We keep losing office and data-room jobs because we have no screened patch panel of our own. I'd like you to design one: a passive 24-port Cat5e panel, one rack unit high, that ends the building's fixed cables and gives standard RJ45 sockets (IEC 60603-7) at the front. It goes in normal 19-inch racks, so the front is 482.6 x 43.65 mm, the M6 screw slots sit on 465.1 x 31.75 mm, and everything behind has to pass a 450 mm opening. Keep it under 125 mm deep overall and under 1.75 kg, as one person holds it while driving the screws. These are dry indoor cabinets.

Installers bring screened cable, 5.5 to 7 mm over the jacket, with solid wires from 22 to 26 AWG. They already own the usual LSA punch-down tool and won't buy another. It hits with about 100 N. Every cable's screen must be earthed at the panel and carried through to the patch cord's plug, with one place for an earth lead with an M4 ring. They should be able to get at the terminations without tools. From the front I want to see ports and rack screws, nothing else.

It must meet Cat5e up to 100 MHz, stand 1,500 V between the wires and the metalwork, and survive 750 pluggings a port. Somebody will trip over a cord, so a latched plug has to take a 75 N pull. Plan for 50,000 panels a year at a factory cost under 30 euros. How you make it, and where, is up to you.

# The design

**What the rack and the installer fix**

The rack sets the front and the installer sets the back. Between them lie 24 × 8 = 192 separate wire paths. Three loads matter: 75 N forward on one plug, 100 N downward on one terminal, and the small, lasting spring forces that keep 192 plug contacts and 24 cable screens connected.

**Jacks across, terminals front to back**

A row of eight punch-down ways comes out 36.5 mm long. Laid across the panel, only eleven such rows fit inside a 432 mm tray, so 24 need three ranks, and the front rank's cables must cross the others. I turn each row front to back, directly behind its port. The blocks are 6 mm wide at the ports' 15.88 mm pitch, which leaves 9.88 mm between them for wires and fingers.

The ports stand in three groups of eight, each on its own 132 x 53.5 mm board. The front plate keeps a 7.4 mm web between groups, where one long window would leave its upper and lower bands untied.

**Why not 24 clip-in modules**

Single shielded modules are easy to replace, but each needs its own shield and small board: 1.2 million of each a year. The 30 euro aim decides against them. Two-port jacks on shared boards need 600,000 shields and 150,000 boards, and one pass over the solder wave joins all the contacts and terminals of a board.

That wave would soften an ABS housing. Moulding the whole jack in a heat-resistant resin is the alternative, but only the contacts' holder needs it. So a 1.2 mm thick carrier of glass-filled PBT holds sixteen contacts through the wave, and the larger ABS housing is pressed over them afterwards.

**A contact that folds back under the plug**

There is little depth for a spring, so each contact runs forward from its tail, turns through a hairpin and slopes back up at 26 degrees. It is 0.4 mm phosphor bronze, gold over nickel for the 750 pluggings. The arm is 0.45 mm wide, because its tip must fit a comb at 1.02 mm pitch. The leg and hairpin are 0.7 mm wide, which cuts their bending stress to 0.45 / 0.7 = 64% of what the arm's width would give. I estimate 1.1 to 1.7 N on a plug's blade, still to be tested.

The hairpins hang low, ahead of the board. The tray's front lip is therefore cut down 1.5 mm beneath them, which leaves 2.25 mm of air at rest instead of 0.75 mm.

**Terminals at 45 degrees**

A blade 3.8 mm wide, set square to its wire, would stand 0.2 mm from its neighbour at the 4 mm pitch. Turned 45 degrees, the two blades of a pair are 2.4 mm apart, face to face. The slit is 0.32 mm, so it grips even 26 AWG copper of 0.40 mm. Grooves in the white polycarbonate block guide the arms, and nibs hold a laid wire until it is punched.

Two posts stand beside every block to support the board under the tool.

**Holding and earthing the screens**

A rigid bar across two cables would rest on a 7 mm one and miss a 5.5 mm one by 1.5 mm. Each clamp is instead a 0.2 mm stainless strip with two independent leaves and one screw. The gap beneath is 5 mm, so the thinnest cable still lifts its leaf by 0.5 mm. The braid is pressed on to bare zinc, and a T-shaped tab under each cable, at the shelf's rear edge, takes a tie.

The clamps sit on a shelf 16 mm above the panel's lower edge, nearly level with the board's top at 14.2 mm, so the wires need not climb from the floor. An M4 stud on the shelf takes the earth lead. At the front, two springs in each port touch the plug's shell, and a finger on each jack's shield presses on the plate's bare back.

**A clean front and a cover without tools**

Screws from plate to tray would show, so the tray's lip and two side tabs are spot welded behind the plate. Four lands between and beside the cut-downs keep 10 mm of flat height for the electrodes.

The cover's lip tucks 8 mm under a flange on the plate, and two thumb screws hold its feet at the rear. Their knobs start 29 mm up, above the tops of 7 mm cables at 23 mm. The cover is 1.0 mm sheet. At 1.5 mm it would add about 190 g and bring the panel to 1.81 kg, over the 1.75 kg allowed.

**Processes for 50,000 a year**

Plate, tray and cover are galvanised steel from progressive dies, with inside bend radii of one thickness. The plate is powder coated after welding, with the tray and the plate's back masked. The cover's earth contacts are masked too. The tray stays bare, and extruded collars give its M3 threads 2.8 mm of length in 1.5 mm sheet.

Shields, contacts, blades and clamps are also stamped. Carriers and terminal blocks come from straight-pull moulds, which ask for draft on the tall blocks and no undercuts beyond their small nibs. The jack housing needs one slide for its ports. Boards are two-layer FR4, with copper fingers near the jack pins to offset the crosstalk of plug and jack. Tracks and fingers aren't in the model yet and must be laid out before release. Screws, posts, stud, washers and nut are bought.

**Order of assembly**

The tray is welded to the plate and the pair is coated; posts and stud are then clinched in. Contacts are pressed into carriers and blades into blocks, and both are wave soldered to the boards. The shielded housings go on from above, their earth pins are soldered separately, and their pegs are heat staked below. Each board is lowered behind the plate, pushed forward into its window and screwed down. Clamps, earth hardware, cover and thumb screws follow.

**Check against the brief**

*Rack fit:* met; the widest part behind the front is 437 mm, for a 450 mm opening. *Depth:* met, 109 mm, or 119 mm with the heads of the rack screws, under 125 mm. *Mass:* met, 1.62 kg, or 1.67 kg with the four rack screws, under 1.75 kg. *Dry indoor cabinets:* met by material; the sheet steel is galvanised and the copper alloys are plated. *Clean front:* met by layout, as the plate has only three port windows and four screw slots. If the spot welds mark the first coated plates, a flat electrode is needed on the face.

*Opening without tools:* met on the bench, and in a full rack with the screws and the cable slack given here. There the cover cannot lift until the four rack screws are undone and the panel is drawn forward. Ordinary screws would need a driver, so four M6 screws with slotted, knurled heads come in the box. A driver may run them in, but they are tightened by hand, so that fingers can undo them. The heads are 12 mm wide, as the next panel's screws stand 44.45 - 31.75 = 12.7 mm away, and 10 mm long, to be gripped from left and right. The cover's feet end 94 mm behind the front and slide back 8 mm before the cover lifts, so the panel must come forward 94 + 8 = 102 mm. The sheet in the box asks for 200 mm of slack in the cables and the earth lead, which leaves 98 mm for the plugs and cords of the panel above.

*Sockets and punch-down tool:* to be tested with standard plugs and an LSA tool. *Cable range:* met by size, as the cover's entries are 9 mm wide and 8 mm high for 7 mm cables; grip to be tested. *Wire range:* to be tested; the slit suits the copper, but 22 AWG wires with thick insulation may be tight in the block's 0.9 mm slots, which must then be widened. *Screens and earth lead:* the path is complete; its resistance is to be tested.

*Cat5e:* to be tested. I expect near-end crosstalk to have well under 1 dB in hand, so the copper fingers may need trimming on the first boards. *1,500 V:* to be tested; the hairpins stand 1.2 mm from the window's edge at rest, and a little nearer with a plug in. *750 pluggings:* to be tested.

*75 N pull:* to be tested. The two latch catches see about 75 / (2 × 5 mm²) = 7.5 MPa of shear. The pegs are the weak spot: the pull acts 6.1 mm above the board and tips the jack over the board's edge, 2.7 mm ahead of them. The nearer peg takes 80%, so 75 × 6.1 / 2.7 × 0.8 / 4.9 mm² = 28 MPa of tension, besides shear, before the soldered pins help. With 75 × 0.8 / 4.9 mm² = 12 MPa of shear, that equals √(28² + 3 × 12²) = 35 MPa. ABS yields near 40 MPa, which leaves little in hand; if a peg gives in the test, the pegs must be thickened.

*100 N punch:* to be tested. If one blade's shoulders carry it all, the block's floor sees 100 / 0.96 mm² = 104 MPa, more than polycarbonate can be relied on to bear. The soldered tail is far stiffer than the floor and takes most of the blow: all 100 N would shear the solder at 100 / (2.4 × 1.6 mm²) = 26 MPa, not far below what tin solder holds. The test must therefore look for cracked joints after repeated punching; if there are any, the blade needs a wider tail, with more solder round it.

*Cost:* not costed; parts, tools and labour must be added up against the 30 euros before release. Shared boards, two-port jacks, ABS housings and plain galvanised sheet serve it.

design.py (build123d, millimetres) builds the pieces and their assembly, and ends with product, the parts list, where each made piece names the folder of its shop programs. Its other words: bodies: what moves as one, the first standing still; joins: how the copies of a body hold; joints: a tree, each at 0 in the pose drawn; after: joints that move first; stops: copies that meet at the end of a range; order: each copy with the way it comes from, and how far; show: about six seconds of the product at work; stands: false if it is held, hung or bolted down; mounted: what a wall, door or bench holds; set: formed after fitting; comes_out: pulls right out; yearly: how many are made in a year; spec: the ratings, loads, sizes and flows of such a product; tools: tool points with their payload.

FILE: design.py
"""24-port shielded Cat5e patch panel, 19 inch, 1U."""
from math import asin, cos, degrees, radians, sin, tan

from build123d import *


# Sheet of front plate and tray
T, R = 1.5, 1.5  # thickness and inside bend radius
BEND = R + T
RELIEF = T / 2  # how far a relief reaches past a bend

# Front plate: IEC 60297 / EIA-310, 19 inch, 1U
PANEL_W, PANEL_H, PANEL_R = 482.6, 43.65, 2
RACK_X, RACK_Z, SLOT_L, SLOT_W = 465.1, 31.75, 10.5, 7
WINDOW_W, WINDOW_H, WINDOW_Z, WINDOW_R = 127.8, 14.6, 21, 0.5
FLANGE_W, FLANGE_D = 420, 14
PORT_PITCH, GROUP_PITCH = 15.88, 135.2
GROUPS = [-GROUP_PITCH, 0, GROUP_PITCH]
JACKS = [i * 2 * PORT_PITCH for i in (-1.5, -0.5, 0.5, 1.5)]
PORTS = [-PORT_PITCH / 2, PORT_PITCH / 2]
JACK_XS = [g + j for g in GROUPS for j in JACKS]
PORT_XS = [j + p for j in JACK_XS for p in PORTS]

# Tray
TRAY_W, TRAY_D, TRAY_Z, LIP_Z = 432, 109, 0.6, 13.6
SCALLOP_W, SCALLOP_H, SCALLOP_R = 122, 1.5, 1  # the lip is cut down under each row of jacks, clear of their contacts
RISER_Y, SHELF_Z = 60.5, 16
FLOOR_W = TRAY_W - 2 * (BEND + RELIEF)
WALL_Y0, WALL_Y1 = T + BEND + RELIEF, RISER_Y - R - RELIEF
TAB_W, TAB_Z0, TAB_Z1 = 15, 15, 40
TIE_Y, TIE_NECK, TIE_W, TIE_HEAD, TIE_R = 99, 8, 12, 4, 1
DIMPLE_D, DIMPLE_Z, DIMPLE_YS = 4, 16, (18, 46)
THREAD_D, THREAD_PITCH, COLLAR_H = 3, 0.5, 1.3  # tapped collars, as tall as the sheet gives
STANDOFF_D, STANDOFF_H = 4.2, 12
CLAMP_Y, EARTH_X, EARTH_D = 71, 204, 4

# Cover
COVER_W, COVER_D, WING_GAP = 437, 80, 0.8
COVER_T, COVER_R, SKIRT_Z, REAR_GAP = 1, 1, 3, 0.5
COVER_BEND = COVER_R + COVER_T
COVER_CORNER = COVER_BEND + RELIEF
PIP_D, PIP_H, PIP_Y = 1.5, 0.6, 9.4  # two bare pips on the lip, in line with the feet, press on the flange's bare underside
LIP_Y, JOGGLE_Y, JOGGLE, JOGGLE_ANGLE = 6, 14.3, T + PIP_H, 40  # lip under the flange
LIP_FREE = 3  # degrees that the lip is bent further than it sits; the wide top gives, at 2 N a pip and 30 MPa
JOGGLE_RUN = JOGGLE / tan(radians(JOGGLE_ANGLE))
LIP_W, LIP_ROOT = FLANGE_W + 2 * WING_GAP - 2 * COVER_T, 18
NOTCH_W, NOTCH_H = 9, 8  # cable entries
FOOT_XS, FOOT_Y, FOOT_END, FOOT_HOLE = (-GROUP_PITCH / 2, GROUP_PITCH / 2), 89, 94, 4.2
FOOT_W = 11  # passes between the cable ties

# Tray's fit in the cover
WALL_Z, DIMPLE_H = PANEL_H - COVER_T, (COVER_W - TRAY_W) / 2 - COVER_T
SHELF_W, SHELF_Y = COVER_W - 2 * (COVER_T + WING_GAP), RISER_Y + BEND + RELIEF

# Board
BOARD_W, BOARD_Y0, BOARD_Y1, BOARD_T, BOARD_R = 132, 4.5, 58, 1.6, 1
BOARD_Z = TRAY_Z + STANDOFF_H
DECK_Z = BOARD_Z + BOARD_T
BOARD_SCREWS = [(x, y) for x in JACKS for y in (24, 49)]  # two posts beside every terminal block
SCREW_HOLE, CONTACT_HOLE, BLADE_HOLE, SHIELD_HOLE, PEG_HOLE = 3.4, 0.85, 1.1, 1.9, 2.5
TAIL_L = 3

# Jack port: IEC 60603-7, RJ45 8P8C; y from the shield's face, z from the board
PORT_W, PORT_H, PORT_Z = 11.9, 6.8, 2.7
LATCH_W, LATCH_H, KEY_W = 6.3, 8.4, 4.06
CATCH_Y, STOP_Y, NOSE_Y, NOSE_Z, PIN_PITCH = 2.4, 8.5, 11, 7, 1.02
PIN_XS = [(3.5 - i) * PIN_PITCH for i in range(8)]  # pins 1 to 8
JACK_W, JACK_H = 31.5, 13.6
JACK_D, WALL, DRAFT, ROOT_R = 15.6, 1.2, 0.5, 0.3
PEG_D, HEAD_D, HEAD_H, PEGS = 2.4, 4, 1.3, [(-13.4, 7.2), (13.4, 7.2)]  # pegs, heat staked under the board
PEG_L = (PEG_HOLE**2 * BOARD_T + HEAD_D**2 * HEAD_H) / PEG_D**2
COMB_W, COMB_D, COMB_LEAN, COMB_MOUTH, COMB_LEAD = 0.55, 1.05, 0.6, 0.8, 1  # slots for the contacts' tips and their funnels
CHANNEL_W, CHANNEL_H, CORE_W = 8.3, 3, 1.6  # room for the contacts, core-out between the ports
CARRIER_W, CARRIER_Y0, CARRIER_Y1, CARRIER_T = 27, 9, 14, 1.2  # the carrier's seat
CARRIER_GAP, RIB_R, RIB_XS = 0.1, 0.5, (-12.7, 0, 12.7)  # crush ribs
HOLE_LEAD = 0.3  # funnels of the carrier's holes
PRESS, NIP = 0.1, 0.03  # how tight ribs and barbs are, and a strip's two faces

# Jack shield
SHIELD_T, SHIELD_R, SPRING_R, SHIELD_GAP = 0.2, 0.6, 0.4, 0.1
SHIELD_BEND = SHIELD_R + SHIELD_T
SPRING_W, SPRING_Z, SPRING_SLIT, SPRING_POCKET = 2.4, PORT_Z + PORT_H / 2, 0.3, 6.6
SPRING_LINE = [(7, SHIELD_T / 2), (6.1, SHIELD_T / 2), (5.6, 5.4), (6, 6)]  # from the port's middle
FLAP_Z = 1.2  # the rear flap ends clear of the tracks
PIN_W, SHIELD_PINS = 1.6, [(-1, 10.8), (1, 13.6)]  # side and depth of the earth pins
LUG_L, LUG_Z0, LUG_Z1 = 2.5, 2.5, 5.5  # lugs that are crimped over the rear flap
FINGER_W, FINGER_L, FINGER_CUT = 3, 6.5, 7.5  # earth finger, which presses on the front plate's bare back
FINGER_ANGLE, FINGER_FREE = 95, 5  # degrees as it sits, and how much further it is bent

# Jack contact, spring temper
# The arm presses on a plug's blade, at 6.02 +- 0.13; the hairpin stands back from the front plate's window
CONTACT_T, CONTACT_W, CONTACT_R = 0.4, 0.45, 0.8
LEG_W, TAPER_Y0, TAPER_Y1 = 0.7, 3.3, 4  # leg and hairpin, which stay under the plug, are wider than the arm
KNEE_Z, HAIRPIN_Y, HAIRPIN_Z = 2.7, 3, 1.35
KINK_Y, ARM_L, ARM_ANGLE = 4.3, 5.6, 26
ARM_FREE = (1.5, 3.5)  # degrees that the short and the long contact's arm stands steeper until the comb's roof holds its tip down
RUN_Z = HAIRPIN_Z + CONTACT_R + CONTACT_T / 2
COMB_Z = RUN_Z + ARM_L * sin(radians(ARM_ANGLE)) + CONTACT_T / 2 * cos(radians(ARM_ANGLE))
BARB_W, BARB_H, POINT_W, POINT_L = 0.6, 0.7, 0.25, 0.5
ROW_YS = (10.2, 12.74)  # tails of the odd and the even pins

# Terminal block and blade: LSA type, IEC 60352-4, for 0.40 to 0.64 copper
BLOCK_W, BLOCK_L, BLOCK_H, BLOCK_Y, BLOCK_FLOOR = 6, 36.5, 18, 39, 2
WAY_PITCH, PAIR_PITCH, WELL, WIRE_W, WIRE_Z = 4, 8.8, 2.4, 0.9, 12
WAYS = [((i - 1.5) * PAIR_PITCH + s * WAY_PITCH / 2, 45 if i % 2 else -45) for i in range(4) for s in (-1, 1)]  # pairs stand crosswise
NIB_W, NIB_Z, NIB_RAMP, LEAD_W = 0.7, 16.6, 0.5, 2  # nibs keep a laid wire in until it is punched down
BLADE_T, BLADE_W, BLADE_Z, STEM_W, TAIL_W = 0.4, 3.8, 16, 1.2, 0.8
GROOVE_L, GROOVE_W = BLADE_W + 0.4, BLADE_T + 0.1  # grooves guide the arms' outer edges, so that they twist and spread
TOOTH_W, TOOTH_Z = 1.5, 1.2  # barbs on the stem
SLIT_W, SLIT_Z, EYE_D, MOUTH_W, MOUTH_H = 0.32, 4, 0.6, 2, 1.5

# Screen clamp: two leaf springs, drawn empty; screwed home, they press cables of 5.5 to 7
CLAMP_T, CLAMP_W, CLAMP_R, CLAMP_HOLE, CLAMP_L = 0.2, 12, 0.8, 3.4, 29
SEAT_X, SADDLE_X, SADDLE_H, SADDLE_R, SADDLE_ANGLE, FLARE_Z = 3.8, 11.2, 5, 2.8, 70, 1.5
SADDLE_SLOPE = 6  # the roof falls outward, and comes level on the thinnest cable

# Bought parts
THUMB_L, NECK_D, NECK_L, KNOB_D, KNOB_L = 5, 6, 12, 10, 5  # the knob stands above the cables
STUD_L, WASHER_BORE, STAR_D, STAR_T, WASHER_D, WASHER_T = 10, 4.3, 8, 0.5, 9, 0.8
SCREW_L, CLAMP_SCREW_L = 6, 8

UP = (Align.CENTER, Align.CENTER, Align.MIN)
ON_BASE = (Align.CENTER, Align.MIN)


def bent(corners, t=T, r=R):
    """Section of a bent strip, from the corners of its middle line."""
    with BuildSketch() as section:
        with BuildLine():
            FilletPolyline(*corners, radius=r + t / 2)
        trace(line_width=t)
    return section.sketch


def span(u0, u1, v0, v1, r=0):
    """A rectangle between two pairs of sizes."""
    with BuildSketch() as face:
        with Locations(((u0 + u1) / 2, (v0 + v1) / 2)):
            Rectangle(abs(u1 - u0), abs(v1 - v0))
        if r:
            fillet(face.vertices(), r)
    return face.sketch


def both_sides(half):
    """A symmetric face, from the corners of its right half going up."""
    with BuildSketch() as face:
        Polygon(*half, *[(-u, v) for u, v in reversed(half)], align=None)
    return face.sketch


def at_y(y):
    """The x-z plane at depth y; it extrudes toward the front."""
    return Plane.XZ.offset(-y)


def make_front_plate():
    with BuildPart() as plate:
        with BuildSketch(at_y(T)):
            RectangleRounded(PANEL_W, PANEL_H, PANEL_R, align=ON_BASE)
            add(span(-FLANGE_W / 2, FLANGE_W / 2, PANEL_H - BEND, PANEL_H), mode=Mode.SUBTRACT)
            with Locations((0, PANEL_H / 2)), GridLocations(RACK_X, RACK_Z, 2, 2):
                SlotOverall(SLOT_L, SLOT_W, mode=Mode.SUBTRACT)
            with Locations([(x, WINDOW_Z) for x in GROUPS]):
                RectangleRounded(WINDOW_W, WINDOW_H, WINDOW_R, mode=Mode.SUBTRACT)
        extrude(amount=T)
        with BuildSketch(Plane.YZ):
            add(bent([(T / 2, PANEL_H - BEND - T), (T / 2, PANEL_H - T / 2), (FLANGE_D, PANEL_H - T / 2)]))
        extrude(amount=FLANGE_W / 2, both=True)
    return plate.part


def make_tray():
    floor, front, side, riser, shelf = TRAY_Z + T / 2, 1.5 * T, (TRAY_W - T) / 2, RISER_Y + T / 2, SHELF_Z - T / 2
    with BuildPart() as tray:
        # Side wall with its weld tab and the dimples that guide the cover
        with BuildSketch(at_y(WALL_Y1)):
            add(bent([(0, floor), (side, floor), (side, WALL_Z)]))
        extrude(amount=WALL_Y1 - WALL_Y0)
        fillet(tray.edges().filter_by(Axis.X).group_by(Axis.Z)[-1], PANEL_R)
        with BuildSketch(Plane.XY.offset(TAB_Z0)):
            add(bent([(side, WALL_Y0), (side, front), (TRAY_W / 2 - TAB_W, front)]))
        extrude(amount=TAB_Z1 - TAB_Z0)
        for x, mode in ((TRAY_W / 2, Mode.ADD), (TRAY_W / 2 - T, Mode.SUBTRACT)):
            with Locations(Plane.YZ.offset(x)), Locations([(y, DIMPLE_Z) for y in DIMPLE_YS]):
                Cone(DIMPLE_D / 2 + DIMPLE_H, DIMPLE_D / 2, DIMPLE_H, align=UP, mode=mode)
        mirror(about=Plane.YZ)
        # Front lip, floor, riser, and shelf with its tie tabs
        with BuildSketch(Plane.YZ):
            add(bent([(front, LIP_Z), (front, floor), (riser, floor), (riser, shelf), (TIE_Y, shelf)]))
        extrude(amount=FLOOR_W / 2, both=True)
        with BuildSketch(at_y(2 * T)):
            with Locations([(x, LIP_Z) for x in GROUPS]):
                RectangleRounded(SCALLOP_W, 2 * SCALLOP_H, SCALLOP_R)
        extrude(amount=T, mode=Mode.SUBTRACT)
        with BuildSketch(Plane.XY.offset(SHELF_Z)):
            add(span(-SHELF_W / 2, SHELF_W / 2, SHELF_Y, TIE_Y, TIE_R))
            with Locations([(x, 0) for x in PORT_XS]):
                add(span(-TIE_NECK / 2, TIE_NECK / 2, TIE_Y, TRAY_D))
                add(span(-TIE_W / 2, TIE_W / 2, TRAY_D - TIE_HEAD, TRAY_D, TIE_R))
        extrude(amount=-T)
        with Locations([(x, y, SHELF_Z - T - COLLAR_H) for x, y in tapped_collars()]):
            Cylinder((THREAD_D + T) / 2, COLLAR_H, align=UP)
            Cylinder(THREAD_D / 2, COLLAR_H + T, align=UP, mode=Mode.SUBTRACT)
        with Locations((EARTH_X, CLAMP_Y, SHELF_Z)):
            Hole(EARTH_D / 2, T)
        with Locations([(x, y, TRAY_Z + T) for x, y in standoffs()]):
            Hole(STANDOFF_D / 2, T)
    return tray.part


def tapped_collars():
    return [(x, CLAMP_Y) for x in JACK_XS] + [(x, FOOT_Y) for x in FOOT_XS]


def standoffs():
    return [(g + x, y) for g in GROUPS for x, y in BOARD_SCREWS]


def make_cover():
    t, r = COVER_T, COVER_R
    top, side, rear, below = PANEL_H - t / 2, (COVER_W - t) / 2, COVER_D - t / 2, PANEL_H - COVER_CORNER
    with BuildPart() as cover:
        # Top and skirts, notched round the front plate's flange
        with BuildSketch(at_y(COVER_D)):
            add(bent([(-side, SKIRT_Z), (-side, top), (side, top), (side, SKIRT_Z)], t, r))
        extrude(amount=COVER_D - T)
        fillet(cover.edges().filter_by(Axis.X).group_by(Axis.Z)[0], PANEL_R)
        with BuildSketch(Plane.XY.offset(below)):
            add(span(-LIP_W / 2 - t, LIP_W / 2 + t, 0, LIP_ROOT))
            add(span(-COVER_W / 2, COVER_W / 2, COVER_D - COVER_CORNER, COVER_D))
        extrude(amount=COVER_CORNER, mode=Mode.SUBTRACT)
        with BuildSketch(Plane.YZ):
            add(bent([(LIP_Y, top - JOGGLE), (JOGGLE_Y, top - JOGGLE), (JOGGLE_Y + JOGGLE_RUN, top), (LIP_ROOT, top)], t, r))
        extrude(amount=LIP_W / 2, both=True)
        for z, mode in ((PANEL_H - JOGGLE, Mode.ADD), (PANEL_H - JOGGLE - t, Mode.SUBTRACT)):
            with Locations([(x, PIP_Y, z) for x in FOOT_XS]):
                Cone(PIP_D / 2 + PIP_H, PIP_D / 2, PIP_H, align=UP, mode=mode)
        # Rear wall, which stands on the shelf, with entries for the cables and the earth lead, and two feet
        with BuildSketch(Plane.YZ):
            add(bent([(COVER_D - COVER_CORNER, top), (rear, top), (rear, below)], t, r))
        extrude(amount=COVER_W / 2 - COVER_CORNER, both=True)
        with BuildSketch(at_y(COVER_D)):
            half = COVER_W / 2 - t - REAR_GAP
            add(span(-half, half, SHELF_Z, below))
            with Locations([(x, SHELF_Z) for x in PORT_XS + [EARTH_X]]):
                SlotOverall(2 * NOTCH_H, NOTCH_W, rotation=90, mode=Mode.SUBTRACT)
            with Locations([(x, SHELF_Z) for x in FOOT_XS]):
                Rectangle(FOOT_W + NOTCH_W, COVER_CORNER, align=ON_BASE, mode=Mode.SUBTRACT)
        extrude(amount=t)
        with BuildSketch(*[Plane.YZ.offset(x) for x in FOOT_XS]):
            add(bent([(rear, SHELF_Z + COVER_CORNER), (rear, SHELF_Z + t / 2), (FOOT_END, SHELF_Z + t / 2)], t, r))
        extrude(amount=FOOT_W / 2, both=True)
        fillet(cover.edges().filter_by(Axis.Z).group_by(Axis.Y)[-1], PANEL_R)
        with Locations([(x, FOOT_Y, SHELF_Z + t) for x in FOOT_XS]):
            Hole(FOOT_HOLE / 2, t)
    return cover.part


def shield_pins():
    return [(s * (JACK_W - SHIELD_T) / 2, y) for s, y in SHIELD_PINS]


def make_board():
    ports = [j + p for j in JACKS for p in PORTS]
    holes = [(SCREW_HOLE, BOARD_SCREWS),
             (PEG_HOLE, [(j + x, y) for j in JACKS for x, y in PEGS]),
             (SHIELD_HOLE, [(j + x, y) for j in JACKS for x, y in shield_pins()]),
             (CONTACT_HOLE, tails(ports)),
             (BLADE_HOLE, [(p, BLOCK_Y + y) for p in ports for y, _ in WAYS])]
    with BuildPart() as board:
        with BuildSketch():
            add(span(-BOARD_W / 2, BOARD_W / 2, BOARD_Y0, BOARD_Y1, BOARD_R))
            for d, places in holes:
                with Locations(places):
                    Circle(d / 2, mode=Mode.SUBTRACT)
        extrude(amount=BOARD_T)
    return board.part


def port_cores():
    """The rooms that the contacts' tips, the plugs and the shield's springs take."""
    with BuildPart() as cores:
        # The comb leans as the tips swing, and its funnels gather them from below
        with BuildSketch(at_y(STOP_Y)):
            with Locations([(x, 0) for x, _ in tails(PORTS)]):
                add(both_sides([(COMB_MOUTH / 2, CHANNEL_H), (COMB_W / 2, CHANNEL_H + COMB_LEAD), (COMB_W / 2, COMB_Z)]))
        extrude(amount=-COMB_D - COMB_LEAN)
        split(bisect_by=Plane((0, STOP_Y + COMB_D, COMB_Z), z_dir=(0, CHANNEL_H - COMB_Z, -COMB_LEAN)))
        with BuildSketch(*[Plane.YZ.offset(x) for x in PORTS]):
            Polygon((STOP_Y, CHANNEL_H), (STOP_Y + COMB_LEAN, CHANNEL_H), (STOP_Y, COMB_Z), align=None)
        extrude(amount=CHANNEL_W / 2, both=True)
        with BuildSketch(at_y(STOP_Y)):
            with Locations([(x, PORT_Z) for x in PORTS]):
                Rectangle(PORT_W, PORT_H, align=ON_BASE)
            with Locations([(x, SPRING_Z) for x in PORTS]):
                Rectangle(2 * SPRING_POCKET, SPRING_W + 2 * SPRING_SLIT)
        extrude(amount=STOP_Y, taper=-DRAFT)
        with BuildSketch(at_y(CATCH_Y)):
            with Locations([(x, PORT_Z) for x in PORTS]):
                Rectangle(LATCH_W, LATCH_H, align=ON_BASE)
                Rectangle(KEY_W, JACK_H - PORT_Z, align=ON_BASE)
        extrude(amount=CATCH_Y)
    return cores.part


def underside_cores():
    """The seat of the contact carrier and the channels in which the contacts lie."""
    with BuildPart() as cores:
        with BuildSketch():
            add(span(-CARRIER_W / 2, CARRIER_W / 2, CARRIER_Y0, CARRIER_Y1))
        extrude(amount=CARRIER_T)
        with BuildSketch():
            with Locations([(x, 0) for x in PORTS]):
                add(span(-CHANNEL_W / 2, CHANNEL_W / 2, WALL, CARRIER_Y1))
            add(span(-CORE_W / 2, CORE_W / 2, WALL + SHIELD_T, CARRIER_Y0 - WALL, ROOT_R))
        extrude(amount=CHANNEL_H)
    return cores.part


def make_jack_housing(staked=True):
    """The pegs are plain studs until the housing stands on its board."""
    half, top, back = JACK_W / 2 - SHIELD_T, JACK_H - SHIELD_T, JACK_D - SHIELD_T
    beside, rim = LATCH_W / 2 + WALL, WALL + 2 * SHIELD_T
    with BuildPart() as jack:
        with BuildSketch():
            add(span(-half, half, SHIELD_T, back))
        extrude(amount=top, taper=DRAFT)
        fillet(jack.edges().group_by(Axis.Z)[-1], SHIELD_R)
        add([port_cores(), underside_cores()], mode=Mode.SUBTRACT)
        # Windows that free the catches and take the plug's nose
        with BuildSketch(Plane.XY.offset(NOSE_Z)):
            with Locations([(x, 0) for x in PORTS]):
                add(span(-LATCH_W / 2, LATCH_W / 2, CATCH_Y, NOSE_Y + WALL))
        extrude(amount=top, taper=-DRAFT, mode=Mode.SUBTRACT)
        # Core-outs behind, over and between the ports
        with BuildSketch(Plane.XY.offset(CHANNEL_H + WALL)):
            add(span(rim - JACK_W / 2, JACK_W / 2 - rim, NOSE_Y, JACK_D - rim, ROOT_R))
        extrude(amount=top, taper=-DRAFT, mode=Mode.SUBTRACT)
        with BuildSketch(Plane.XY.offset(PORT_Z + PORT_H + WALL)):
            add(span(PORTS[0] + beside, PORTS[1] - beside, rim, NOSE_Y - WALL, ROOT_R))
            for s in (-1, 1):
                add(span(s * (PORTS[1] + beside), s * (JACK_W / 2 - rim), rim, NOSE_Y - WALL, ROOT_R))
        extrude(amount=top, taper=-DRAFT, mode=Mode.SUBTRACT)
        with BuildSketch():
            with Locations(PEGS):
                Circle((PEG_HOLE if staked else PEG_D) / 2)
        if staked:
            extrude(amount=-BOARD_T)
            with Locations([(x, y, -BOARD_T - HEAD_H) for x, y in PEGS]):
                Cylinder(HEAD_D / 2, HEAD_H, align=UP)
        else:
            extrude(amount=-PEG_L, taper=DRAFT)
    return jack.part


def tails(ports):
    """Where the contacts' tails stand, in two staggered rows."""
    return [(p + x, ROW_YS[i % 2]) for p in ports for i, x in enumerate(PIN_XS)]


def make_contact_carrier():
    half, gap, inset = CARRIER_W / 2, CARRIER_GAP, RIB_R - PRESS / 2
    with BuildPart() as carrier:
        with BuildSketch():
            add(span(gap - half, half - gap, CARRIER_Y0 + gap, CARRIER_Y1 - gap, ROOT_R))
            with Locations([(x, y) for x in RIB_XS for y in (CARRIER_Y0 + inset, CARRIER_Y1 - inset)]
                           + [(s * (half - inset), (CARRIER_Y0 + CARRIER_Y1) / 2) for s in (-1, 1)]):
                Circle(RIB_R)
            with Locations(tails(PORTS)):
                Rectangle(BARB_W - PRESS, CONTACT_T - NIP, mode=Mode.SUBTRACT)
        extrude(amount=CARRIER_T)
        with BuildSketch(*[Plane((x, y, CARRIER_T), x_dir=(0, 1, 0), z_dir=(1, 0, 0)) for x, y in tails(PORTS)]):
            add(both_sides([((CONTACT_T - NIP) / 2, -HOLE_LEAD), ((CONTACT_T + HOLE_LEAD) / 2, 0)]))
        extrude(amount=(BARB_W - PRESS) / 2, both=True, mode=Mode.SUBTRACT)
    return carrier.part

def make_jack_shield(closed=True):
    """The rear flap and the lugs stand out straight until the shield is on its housing."""
    t, r = SHIELD_T, SHIELD_R
    top, side, corner = JACK_H - t / 2, (JACK_W - t) / 2, SHIELD_BEND + t
    below = JACK_H - corner
    flap = [(JACK_D - t / 2, top), (JACK_D - t / 2, FLAP_Z)] if closed else [(JACK_D - SHIELD_BEND + flap_length(), top)]
    with BuildPart() as shield:
        with BuildSketch(Plane.YZ):
            add(bent([(t / 2, below), (t / 2, top), *flap], t, r))
        extrude(amount=JACK_W / 2 - corner, both=True)
        with BuildSketch(at_y(JACK_D - corner)):
            add(bent([(-side, 0), (-side, top), (side, top), (side, 0)], t, r))
        extrude(amount=JACK_D - 2 * corner)
        with Locations([(x, y, -TAIL_L) for x, y in shield_pins()]):
            Box(t, PIN_W, TAIL_L, align=UP)
        with BuildSketch(Plane.XY.offset(LUG_Z0)):
            if closed:
                add(bent(lug_line(), t, SPRING_R))
            else:
                add(span(side - t / 2, side + t / 2, JACK_D - corner, JACK_D - corner + lug_length()))
            mirror(about=Plane.YZ)
        extrude(amount=LUG_Z1 - LUG_Z0)
        # Earth finger, cut from the roof and bent up
        root, _, _ = finger_line()
        with BuildSketch(Plane.XY.offset(JACK_H)):
            add(span(-FINGER_W / 2 - SPRING_SLIT, FINGER_W / 2 + SPRING_SLIT, root[0], root[0] + FINGER_CUT))
        extrude(amount=-t, mode=Mode.SUBTRACT)
        with BuildSketch(Plane.YZ):
            add(bent(finger_line(), t, r))
        extrude(amount=FINGER_W / 2, both=True)
        # Face, with an opening and two springs for each port
        with BuildSketch(at_y(t)):
            add(span(-JACK_W / 2, JACK_W / 2, 0, below))
        extrude(amount=t)
        with BuildSketch(at_y(corner)):
            with Locations([(x, PORT_Z - SHIELD_GAP) for x in PORTS]):
                for w, h in ((PORT_W, PORT_H), (LATCH_W, LATCH_H), (KEY_W, JACK_H)):
                    Rectangle(w + 2 * SHIELD_GAP, h + 2 * SHIELD_GAP, align=ON_BASE)
            with Locations([(x, SPRING_Z) for x in PORTS]):
                Rectangle(2 * SPRING_LINE[0][0], SPRING_W + 2 * SPRING_SLIT)
        extrude(amount=corner, mode=Mode.SUBTRACT)
        with BuildSketch(Plane.XY.offset(SPRING_Z)):
            with Locations([(x, 0) for x in PORTS]):
                for s in (-1, 1):
                    add(bent([(s * x, y) for x, y in SPRING_LINE], t, SPRING_R))
        extrude(amount=SPRING_W / 2, both=True)
    return shield.part


def flap_length():
    return JACK_H - FLAP_Z - SHIELD_BEND + radians(90) * (SHIELD_R + SHIELD_T / 2)


def lug_line():
    side, back = (JACK_W - SHIELD_T) / 2, JACK_D + SHIELD_T / 2
    return [(side, JACK_D - SHIELD_BEND - SHIELD_T), (side, back), (side - LUG_L, back)]


def lug_length():
    return SHIELD_BEND + 1.5 * SHIELD_T + LUG_L - (2 - radians(90)) * (SPRING_R + SHIELD_T / 2)


def finger_line():
    """Root, corner and tip of the earth finger; its tip lies on the front plate's back."""
    a, top = radians(FINGER_ANGLE), JACK_H - SHIELD_T / 2
    tip = T + SHIELD_T / 2 * sin(a)
    corner = tip - FINGER_L * cos(a)
    return [(corner - SHIELD_BEND - SHIELD_T, top), (corner, top), (tip, top + FINGER_L * sin(a))]


def contact_line(row):
    """The shoulder, the knee, the two ends of the hairpin, the kink and the tip; row 0 is the short contact."""
    r, centre, knee = CONTACT_R + CONTACT_T / 2, Vector(HAIRPIN_Y, HAIRPIN_Z), Vector(ROW_YS[row], KNEE_Z)
    low = centre + ((knee - centre).normalized() * r).rotate(Axis.Z, degrees(asin(r / (knee - centre).length)) - 90)
    kink = Vector(KINK_Y, RUN_Z)
    return Vector(knee.X, CARRIER_T), knee, low, Vector(HAIRPIN_Y, RUN_Z), kink, kink + Vector(ARM_L, 0).rotate(Axis.Z, ARM_ANGLE)


def tail_edge():
    """The tail's right half, from its point over the barb to the shoulder that seats on the carrier."""
    half = CONTACT_W / 2
    return [(POINT_W / 2, -TAIL_L), (half, POINT_L - TAIL_L), (half, 0), (BARB_W / 2, BARB_H), (half, BARB_H), (half, CARRIER_T)]


def make_contact(row):
    shoulder, knee, low, high, kink, tip = contact_line(row)
    with BuildPart() as contact:
        with BuildSketch(at_y(shoulder.X)):
            add(both_sides(tail_edge()))
        extrude(amount=CONTACT_T / 2, both=True)
        with BuildSketch(Plane.YZ):
            with BuildLine():
                FilletPolyline(shoulder, knee, low, radius=CONTACT_R + CONTACT_T / 2)
                TangentArc(low, high, tangent=low - knee)
                Line(high, (TAPER_Y0, RUN_Z))
            trace(line_width=CONTACT_T)
        extrude(amount=LEG_W / 2, both=True)
        with BuildSketch(Plane.XY.offset(RUN_Z)):
            add(both_sides([(LEG_W / 2, TAPER_Y0), (CONTACT_W / 2, TAPER_Y1)]))
        extrude(amount=CONTACT_T / 2, both=True)
        with BuildSketch(Plane.YZ):
            add(bent([(TAPER_Y1, RUN_Z), kink, tip], CONTACT_T, CONTACT_R))
        extrude(amount=CONTACT_W / 2, both=True)
    return contact.part


def make_short_contact():
    return make_contact(0)


def make_long_contact():
    return make_contact(1)


def make_terminal_block():
    with BuildPart() as block:
        with BuildSketch():
            RectangleRounded(BLOCK_W, BLOCK_L, 0.5)
        extrude(amount=BLOCK_H, taper=DRAFT)
        with BuildSketch(Plane.XY.offset(BLOCK_FLOOR)):
            with Locations([(0, y) for y, _ in WAYS]):
                RectangleRounded(WELL, WELL, ROOT_R)
        extrude(amount=BLOCK_H, taper=-DRAFT, mode=Mode.SUBTRACT)
        with BuildSketch(Plane.XY.offset(BLOCK_FLOOR)):
            with Locations([Location((0, y), angle) for y, angle in WAYS]):
                Rectangle(GROOVE_L, GROOVE_W)
        extrude(amount=BLOCK_H, taper=-DRAFT, mode=Mode.SUBTRACT)
        # Slots that pinch the wire's insulation, with nibs and a lead-in
        neck = WIRE_W / 2 + (NIB_Z - NIB_RAMP - WIRE_Z) * tan(radians(DRAFT))
        with BuildSketch(Plane.YZ):
            with Locations([(y, 0) for y, _ in WAYS]):
                add(both_sides([(WIRE_W / 2, WIRE_Z), (neck, NIB_Z - NIB_RAMP), (NIB_W / 2, NIB_Z), (LEAD_W / 2, BLOCK_H)]))
            with Locations([(y, WIRE_Z) for y, _ in WAYS]):
                Circle(WIRE_W / 2)
        extrude(amount=BLOCK_W, both=True, mode=Mode.SUBTRACT)
        with BuildSketch():
            with Locations([Location((0, y), angle) for y, angle in WAYS]):
                Rectangle(TOOTH_W - PRESS, BLADE_T - NIP)
        extrude(amount=BLOCK_FLOOR, mode=Mode.SUBTRACT)
    return block.part


def blade_edge():
    """The blade's right half, from the tail's tip over the arm and down the slit."""
    return [(TAIL_W / 4, -TAIL_L), (TAIL_W / 2, TAIL_W - TAIL_L), (TAIL_W / 2, 0), (TOOTH_W / 2, TOOTH_Z),
            (STEM_W / 2, TOOTH_Z), (STEM_W / 2, BLOCK_FLOOR), (BLADE_W / 2, BLOCK_FLOOR), (BLADE_W / 2, BLADE_Z), (MOUTH_W / 2, BLADE_Z),
            (SLIT_W / 2, BLADE_Z - MOUTH_H), (SLIT_W / 2, SLIT_Z)]


def make_terminal_blade():
    with BuildPart() as blade:
        with BuildSketch(Plane.XZ):
            add(both_sides(blade_edge()))
            with Locations((0, SLIT_Z)):
                Circle(EYE_D / 2, mode=Mode.SUBTRACT)
        extrude(amount=BLADE_T / 2, both=True)
    return blade.part


def saddle_line():
    """Corners of the clamp's middle line, from the screw over the cable to the flared end."""
    low, slope = CLAMP_T / 2, radians(SADDLE_SLOPE)
    over_cable = SADDLE_H / 2 + (SADDLE_H / 2 + low) / cos(slope)
    inner, outer = (over_cable + (PORTS[1] - x) * tan(slope) for x in (SEAT_X, SADDLE_X))
    flare = SADDLE_X + (outer - FLARE_Z) / tan(radians(SADDLE_ANGLE))
    return [(0, low), (SEAT_X, low), (SEAT_X, inner), (SADDLE_X, outer), (flare, FLARE_Z), (CLAMP_L / 2, FLARE_Z)]


def make_screen_clamp():
    with BuildPart() as clamp:
        with BuildSketch(Plane.XZ):
            with BuildLine():
                FilletPolyline(*saddle_line(), radius=[r + CLAMP_T / 2 for r in (CLAMP_R, CLAMP_R, SADDLE_R, CLAMP_R)])
            trace(line_width=CLAMP_T)
        extrude(amount=CLAMP_W / 2, both=True)
        mirror(about=Plane.YZ)
        Hole(CLAMP_HOLE / 2)
    return clamp.part


def make_pan_screw(length):
    """ISO 7045 M3."""
    with BuildPart() as screw:
        Cylinder(2.8, 2.4, align=UP)
        chamfer(screw.edges().sort_by(Axis.Z)[-1], 1.2)
        with Locations((0, 0, 1)), PolarLocations(0, 2, angular_range=180):
            Box(2.8, 0.6, 2, align=UP, mode=Mode.SUBTRACT)
        with Locations((0, 0, -length)):
            Cylinder(THREAD_D / 2, length, align=UP)
    return screw.part


def make_thumb_screw():
    with BuildPart() as screw:
        with BuildSketch(Plane.XY.offset(NECK_L)):
            Circle(KNOB_D / 2)
            with PolarLocations(KNOB_D / 2, 24):
                Rectangle(0.5, 0.5, rotation=45, mode=Mode.SUBTRACT)
        extrude(amount=KNOB_L)
        with Locations((0, 0, NECK_L + KNOB_L)):
            Box(KNOB_D, 0.8, 2.5, mode=Mode.SUBTRACT)
        Cylinder(NECK_D / 2, NECK_L, align=UP)
        with Locations((0, 0, -THUMB_L)):
            Cylinder(THREAD_D / 2, THUMB_L, align=UP)
    return screw.part


def make_ring(outside, bore, height, teeth=0):
    """A standoff, stud or washer."""
    with BuildPart() as ring:
        with BuildSketch():
            Circle(outside / 2)
            if bore:
                Circle(bore / 2, mode=Mode.SUBTRACT)
            if teeth:
                with PolarLocations(outside / 2, teeth):
                    Rectangle(2, 1.2, mode=Mode.SUBTRACT)
        extrude(amount=height)
    return ring.part


def make_nut():
    """ISO 4032 M4."""
    with BuildPart() as nut:
        with BuildSketch():
            RegularPolygon(3.5, 6, major_radius=False)
            Circle(EARTH_D / 2, mode=Mode.SUBTRACT)
        extrude(amount=3.2)
    return nut.part


if __name__ == "__main__":
    board, housing, carrier, shield = make_board(), make_jack_housing(), make_contact_carrier(), make_jack_shield()
    short, long, block, blade = make_short_contact(), make_long_contact(), make_terminal_block(), make_terminal_blade()
    clamp, thumb, screw, clamp_screw = make_screen_clamp(), make_thumb_screw(), make_pan_screw(SCREW_L), make_pan_screw(CLAMP_SCREW_L)
    standoff = make_ring(STANDOFF_D, THREAD_D, STANDOFF_H)
    assembly = Compound(children=[
        Location() * make_front_plate(),  # Front plate-1
        Location() * make_tray(),  # Tray-1
        Location() * make_cover(),  # Cover-1
        *[Location((x, 0, BOARD_Z)) * board for x in GROUPS],  # Board
        *[Location((x, 0, DECK_Z)) * housing for x in JACK_XS],  # Jack housing
        *[Location((x, 0, DECK_Z)) * carrier for x in JACK_XS],  # Contact carrier
        *[Location((x, 0, DECK_Z)) * shield for x in JACK_XS],  # Jack shield
        *[Location((p + x, 0, DECK_Z)) * short for p in PORT_XS for x in PIN_XS[0::2]],  # Short contact
        *[Location((p + x, 0, DECK_Z)) * long for p in PORT_XS for x in PIN_XS[1::2]],  # Long contact
        *[Location((x, BLOCK_Y, DECK_Z)) * block for x in PORT_XS],  # Terminal block
        *[Location((x, BLOCK_Y + y, DECK_Z), angle) * blade for x in PORT_XS for y, angle in WAYS],  # Terminal blade
        *[Location((x, y, TRAY_Z)) * standoff for x, y in standoffs()],  # Standoff
        *[Location((x, y, DECK_Z)) * screw for x, y in standoffs()],  # Board screw
        *[Location((x, CLAMP_Y, SHELF_Z)) * clamp for x in JACK_XS],  # Screen clamp
        *[Location((x, CLAMP_Y, SHELF_Z + CLAMP_T)) * clamp_screw for x in JACK_XS],  # Clamp screw
        *[Location((x, FOOT_Y, SHELF_Z + COVER_T)) * thumb for x in FOOT_XS],  # Thumb screw
        Location((EARTH_X, CLAMP_Y, SHELF_Z - T)) * make_ring(EARTH_D, 0, STUD_L),  # Earth stud-1
        Location((EARTH_X, CLAMP_Y, SHELF_Z)) * make_ring(STAR_D, WASHER_BORE, STAR_T, teeth=8),  # Toothed washer-1
        Location((EARTH_X, CLAMP_Y, SHELF_Z + STAR_T)) * make_ring(WASHER_D, WASHER_BORE, WASHER_T),  # Earth washer-1
        Location((EARTH_X, CLAMP_Y, SHELF_Z + STAR_T + WASHER_T)) * make_nut(),  # Earth nut-1
    ])


def copies(name, count, lot=0):
    """Names of a piece's copies, taken in lots of count."""
    return [f"{name}-{lot * count + i + 1}" for i in range(count)]


def contacts(count, lot):
    return copies("Short contact", count // 2, lot) + copies("Long contact", count // 2, lot)


def put(names, way=(0, 0, 1), travel=30):
    return {"put": names, "from": way, "travel": travel}


def unit(name, first, rest):
    return {"group": name, "steps": [{"put": [first]}, rest]}


def board_steps(b):
    """Contacts and terminals are soldered in first; the housings follow from above, and the jacks slide into their window."""
    jacks, ports = range(4 * b, 4 * b + 4), range(8 * b, 8 * b + 8)
    units = [*[unit(f"insert {j + 1}", f"Contact carrier-{j + 1}", put(contacts(16, j), travel=10)) for j in jacks],
             *[unit(f"terminal {p + 1}", f"Terminal block-{p + 1}", put(copies("Terminal blade", 8, p), travel=25)) for p in ports],
             *[unit(f"jack {j + 1}", f"Jack housing-{j + 1}", put([f"Jack shield-{j + 1}"], (0, -1, 0), 35)) for j in jacks]]
    return [*units,
            {"group": f"board {b + 1}", "steps": [{"put": [f"Board-{b + 1}"]}, *[put(["@" + u["group"]], travel=12) for u in units]]},
            {"put": [f"@board {b + 1}"], "path": [[0, 2, 0], [0, 0, 7], [0, 14, 0], [0, 0, 30]]}]


PAINT = "#b0b6ab paint"  # light grey powder
UNDONE = 64 * 360
product = {
    "name": "24-port shielded Cat5e patch panel",
    "yearly": 50000,
    "pieces": {
        "Front plate": {"folder": "front_plate", "material": "galvanised steel DX51D", "finish": PAINT},
        "Tray": {"folder": "tray", "material": "galvanised steel DX51D", "finish": "zinc steel",
                 "threads": [{"male": False, "d": THREAD_D, "pitch": THREAD_PITCH, "from": [x, y, SHELF_Z], "to": [x, y, SHELF_Z - T - COLLAR_H]}
                             for x, y in tapped_collars()]},
        "Cover": {"folder": "cover", "material": "galvanised steel DX51D", "finish": PAINT},
        "Board": {"folder": "board", "material": "FR4", "finish": "green plastic"},
        "Jack housing": {"folder": "jack_housing", "material": "ABS V0", "finish": "black plastic", "set": True},
        "Contact carrier": {"folder": "contact_carrier", "material": "PBT-GF30 V0", "finish": "black plastic"},
        "Jack shield": {"folder": "jack_shield", "material": "phosphor bronze", "finish": "nickel", "set": True},
        "Short contact": {"folder": "short_contact", "material": "phosphor bronze", "finish": "gold"},  # both contacts: gold on nickel
        "Long contact": {"folder": "long_contact", "material": "phosphor bronze", "finish": "gold"},
        "Terminal block": {"folder": "terminal_block", "material": "PC V0", "finish": "white plastic"},
        "Terminal blade": {"folder": "terminal_blade", "material": "phosphor bronze", "finish": "tin"},
        "Screen clamp": {"folder": "screen_clamp", "material": "stainless spring steel 301", "finish": "stainless steel"},
        "Standoff": {"bought": f"STANDOFF M3x{STANDOFF_H}"},  # self-clinching; its flush head is left off
        "Board screw": {"bought": f"ISO7045 M3x{SCREW_L}"},
        "Clamp screw": {"bought": f"ISO7045 M3x{CLAMP_SCREW_L}"},
        "Thumb screw": {"bought": f"slotted thumb screw M3 x {THUMB_L}, knurled head {KNOB_D} x {KNOB_L} on a shoulder {NECK_D} x {NECK_L}",
                        "material": "steel", "finish": "nickel", "grams": 6,
                        "threads": [{"male": True, "d": THREAD_D, "pitch": THREAD_PITCH, "from": [0, 0, 0], "to": [0, 0, -THUMB_L]}]},
        "Earth stud": {"bought": f"STUD M4x{STUD_L}"},  # self-clinching; its flush head is left off
        "Toothed washer": {"bought": "toothed lock washer DIN 6797 A 4.3", "material": "spring steel", "finish": "zinc steel", "grams": 0.1},
        "Earth washer": {"bought": "ISO7089 M4"},
        "Earth nut": {"bought": "ISO4032 M4"},
    },
    "bodies": {"frame": ["Front plate-1", "Tray-1"], "cover": ["Cover-1"], "left screw": ["Thumb screw-1"], "right screw": ["Thumb screw-2"]},
    "joins": [
        ["Tray-1", "Front plate-1", "weld"],  # 5 mm spot welds on the lip's four tall lands and on both tabs, in a jig; a slip-on box masks tray and back for coating
        *[[c, "Tray-1", "press"] for c in copies("Standoff", len(standoffs())) + ["Earth stud-1"]],  # clinched: the sheet flows into a groove
        *[[c, f"Contact carrier-{j + 1}", "press"] for j in range(12) for c in contacts(16, j)],
        *[[f"Contact carrier-{j + 1}", f"Jack housing-{j + 1}", "press"] for j in range(12)],
        *[[f"Jack shield-{j + 1}", f"Jack housing-{j + 1}", "crimp"] for j in range(12)],  # slid on; its rear flap is folded down and two lugs are crimped over it
        *[[c, f"Terminal block-{p + 1}", "press"] for p in range(24) for c in copies("Terminal blade", 8, p)],
        # Wave soldered before any ABS is on the board; a jig in the peg holes holds the carriers in place
        *[[c, f"Board-{b + 1}", "solder"] for b in range(3) for c in contacts(64, b) + copies("Terminal blade", 64, b)],
        # After the wave each jack is pressed down over its contacts; a robot's iron solders its two earth pins, then its pegs are staked
        *[[c, f"Board-{b + 1}", "solder"] for b in range(3) for c in copies("Jack shield", 4, b)],
        *[[c, f"Board-{b + 1}", "stake"] for b in range(3) for c in copies("Jack housing", 4, b)],
    ],
    "joints": [
        # The lip is free after 8 mm and the rear wall meets cable ties after 19; between the two the cover is lifted off
        {"name": "cover", "type": "slide", "on": "frame", "moves": "cover", "at": [0, COVER_D / 2, WALL_Z], "axis": [0, 1, 0],
         "range": [0, COVER_D], "comes_out": True, "after": {"left screw": UNDONE, "right screw": UNDONE}},
        *[{"name": name, "type": "screw", "on": "frame", "moves": name, "at": [x, FOOT_Y, SHELF_Z], "axis": [0, 0, 1],
           "pitch": THREAD_PITCH, "range": [0, UNDONE], "comes_out": True} for name, x in zip(("left screw", "right screw"), FOOT_XS)],
    ],
    "stops": [{"joint": "cover", "at": 0, "between": ["Cover-1", "Front plate-1"]}],
    "order": [
        {"put": ["Tray-1"]}, put(["Front plate-1"], (0, -1, 0)),
        put(copies("Standoff", len(standoffs())) + ["Earth stud-1"], (0, 0, -1)),
        *[step for b in range(3) for step in board_steps(b)],
        put(copies("Board screw", len(standoffs())), travel=40), put(copies("Screen clamp", 12)), put(copies("Clamp screw", 12)),
        put(["Toothed washer-1"]), put(["Earth washer-1"]), put(["Earth nut-1"]),
        put(["Cover-1"], (0, 1, 0), TRAY_D), put(copies("Thumb screw", 2)),
    ],
    "show": [
        {"move": {"left screw": UNDONE, "right screw": UNDONE}, "seconds": 1.2}, {"move": {"cover": COVER_D}, "seconds": 2},
        {"move": {"cover": 0}, "seconds": 1.8}, {"move": {"left screw": 0, "right screw": 0}, "seconds": 1},
    ],
    "stands": False,
    "mounted": ["Front plate-1"],
    "spec": {
        "size": [PANEL_W, TRAY_D, PANEL_H], "grams": 1620,
        "mates": [["Front plate-1", "rack 19 1U"], ["Jack housing-1", "RJ45 jack"], ["Earth stud-1", "M4"]],
        "amps": {"Long contact-1": 0.3, "Terminal blade-1": 0.3},  # power over Ethernet
        "swap": {"pull": [0, -1, 0], "grip": "Front plate-1", "tools": True},  # four knurled M6 screws, packed in the box; a driver may run them in, fingers undo them
        "loads": [{"on": "Jack housing-6", "newtons": 75, "way": [0, -1, 0]},  # pull on a latched plug
                  {"on": "Terminal block-24", "newtons": 100, "way": [0, 0, -1]}],  # punch-down tool
    },
}
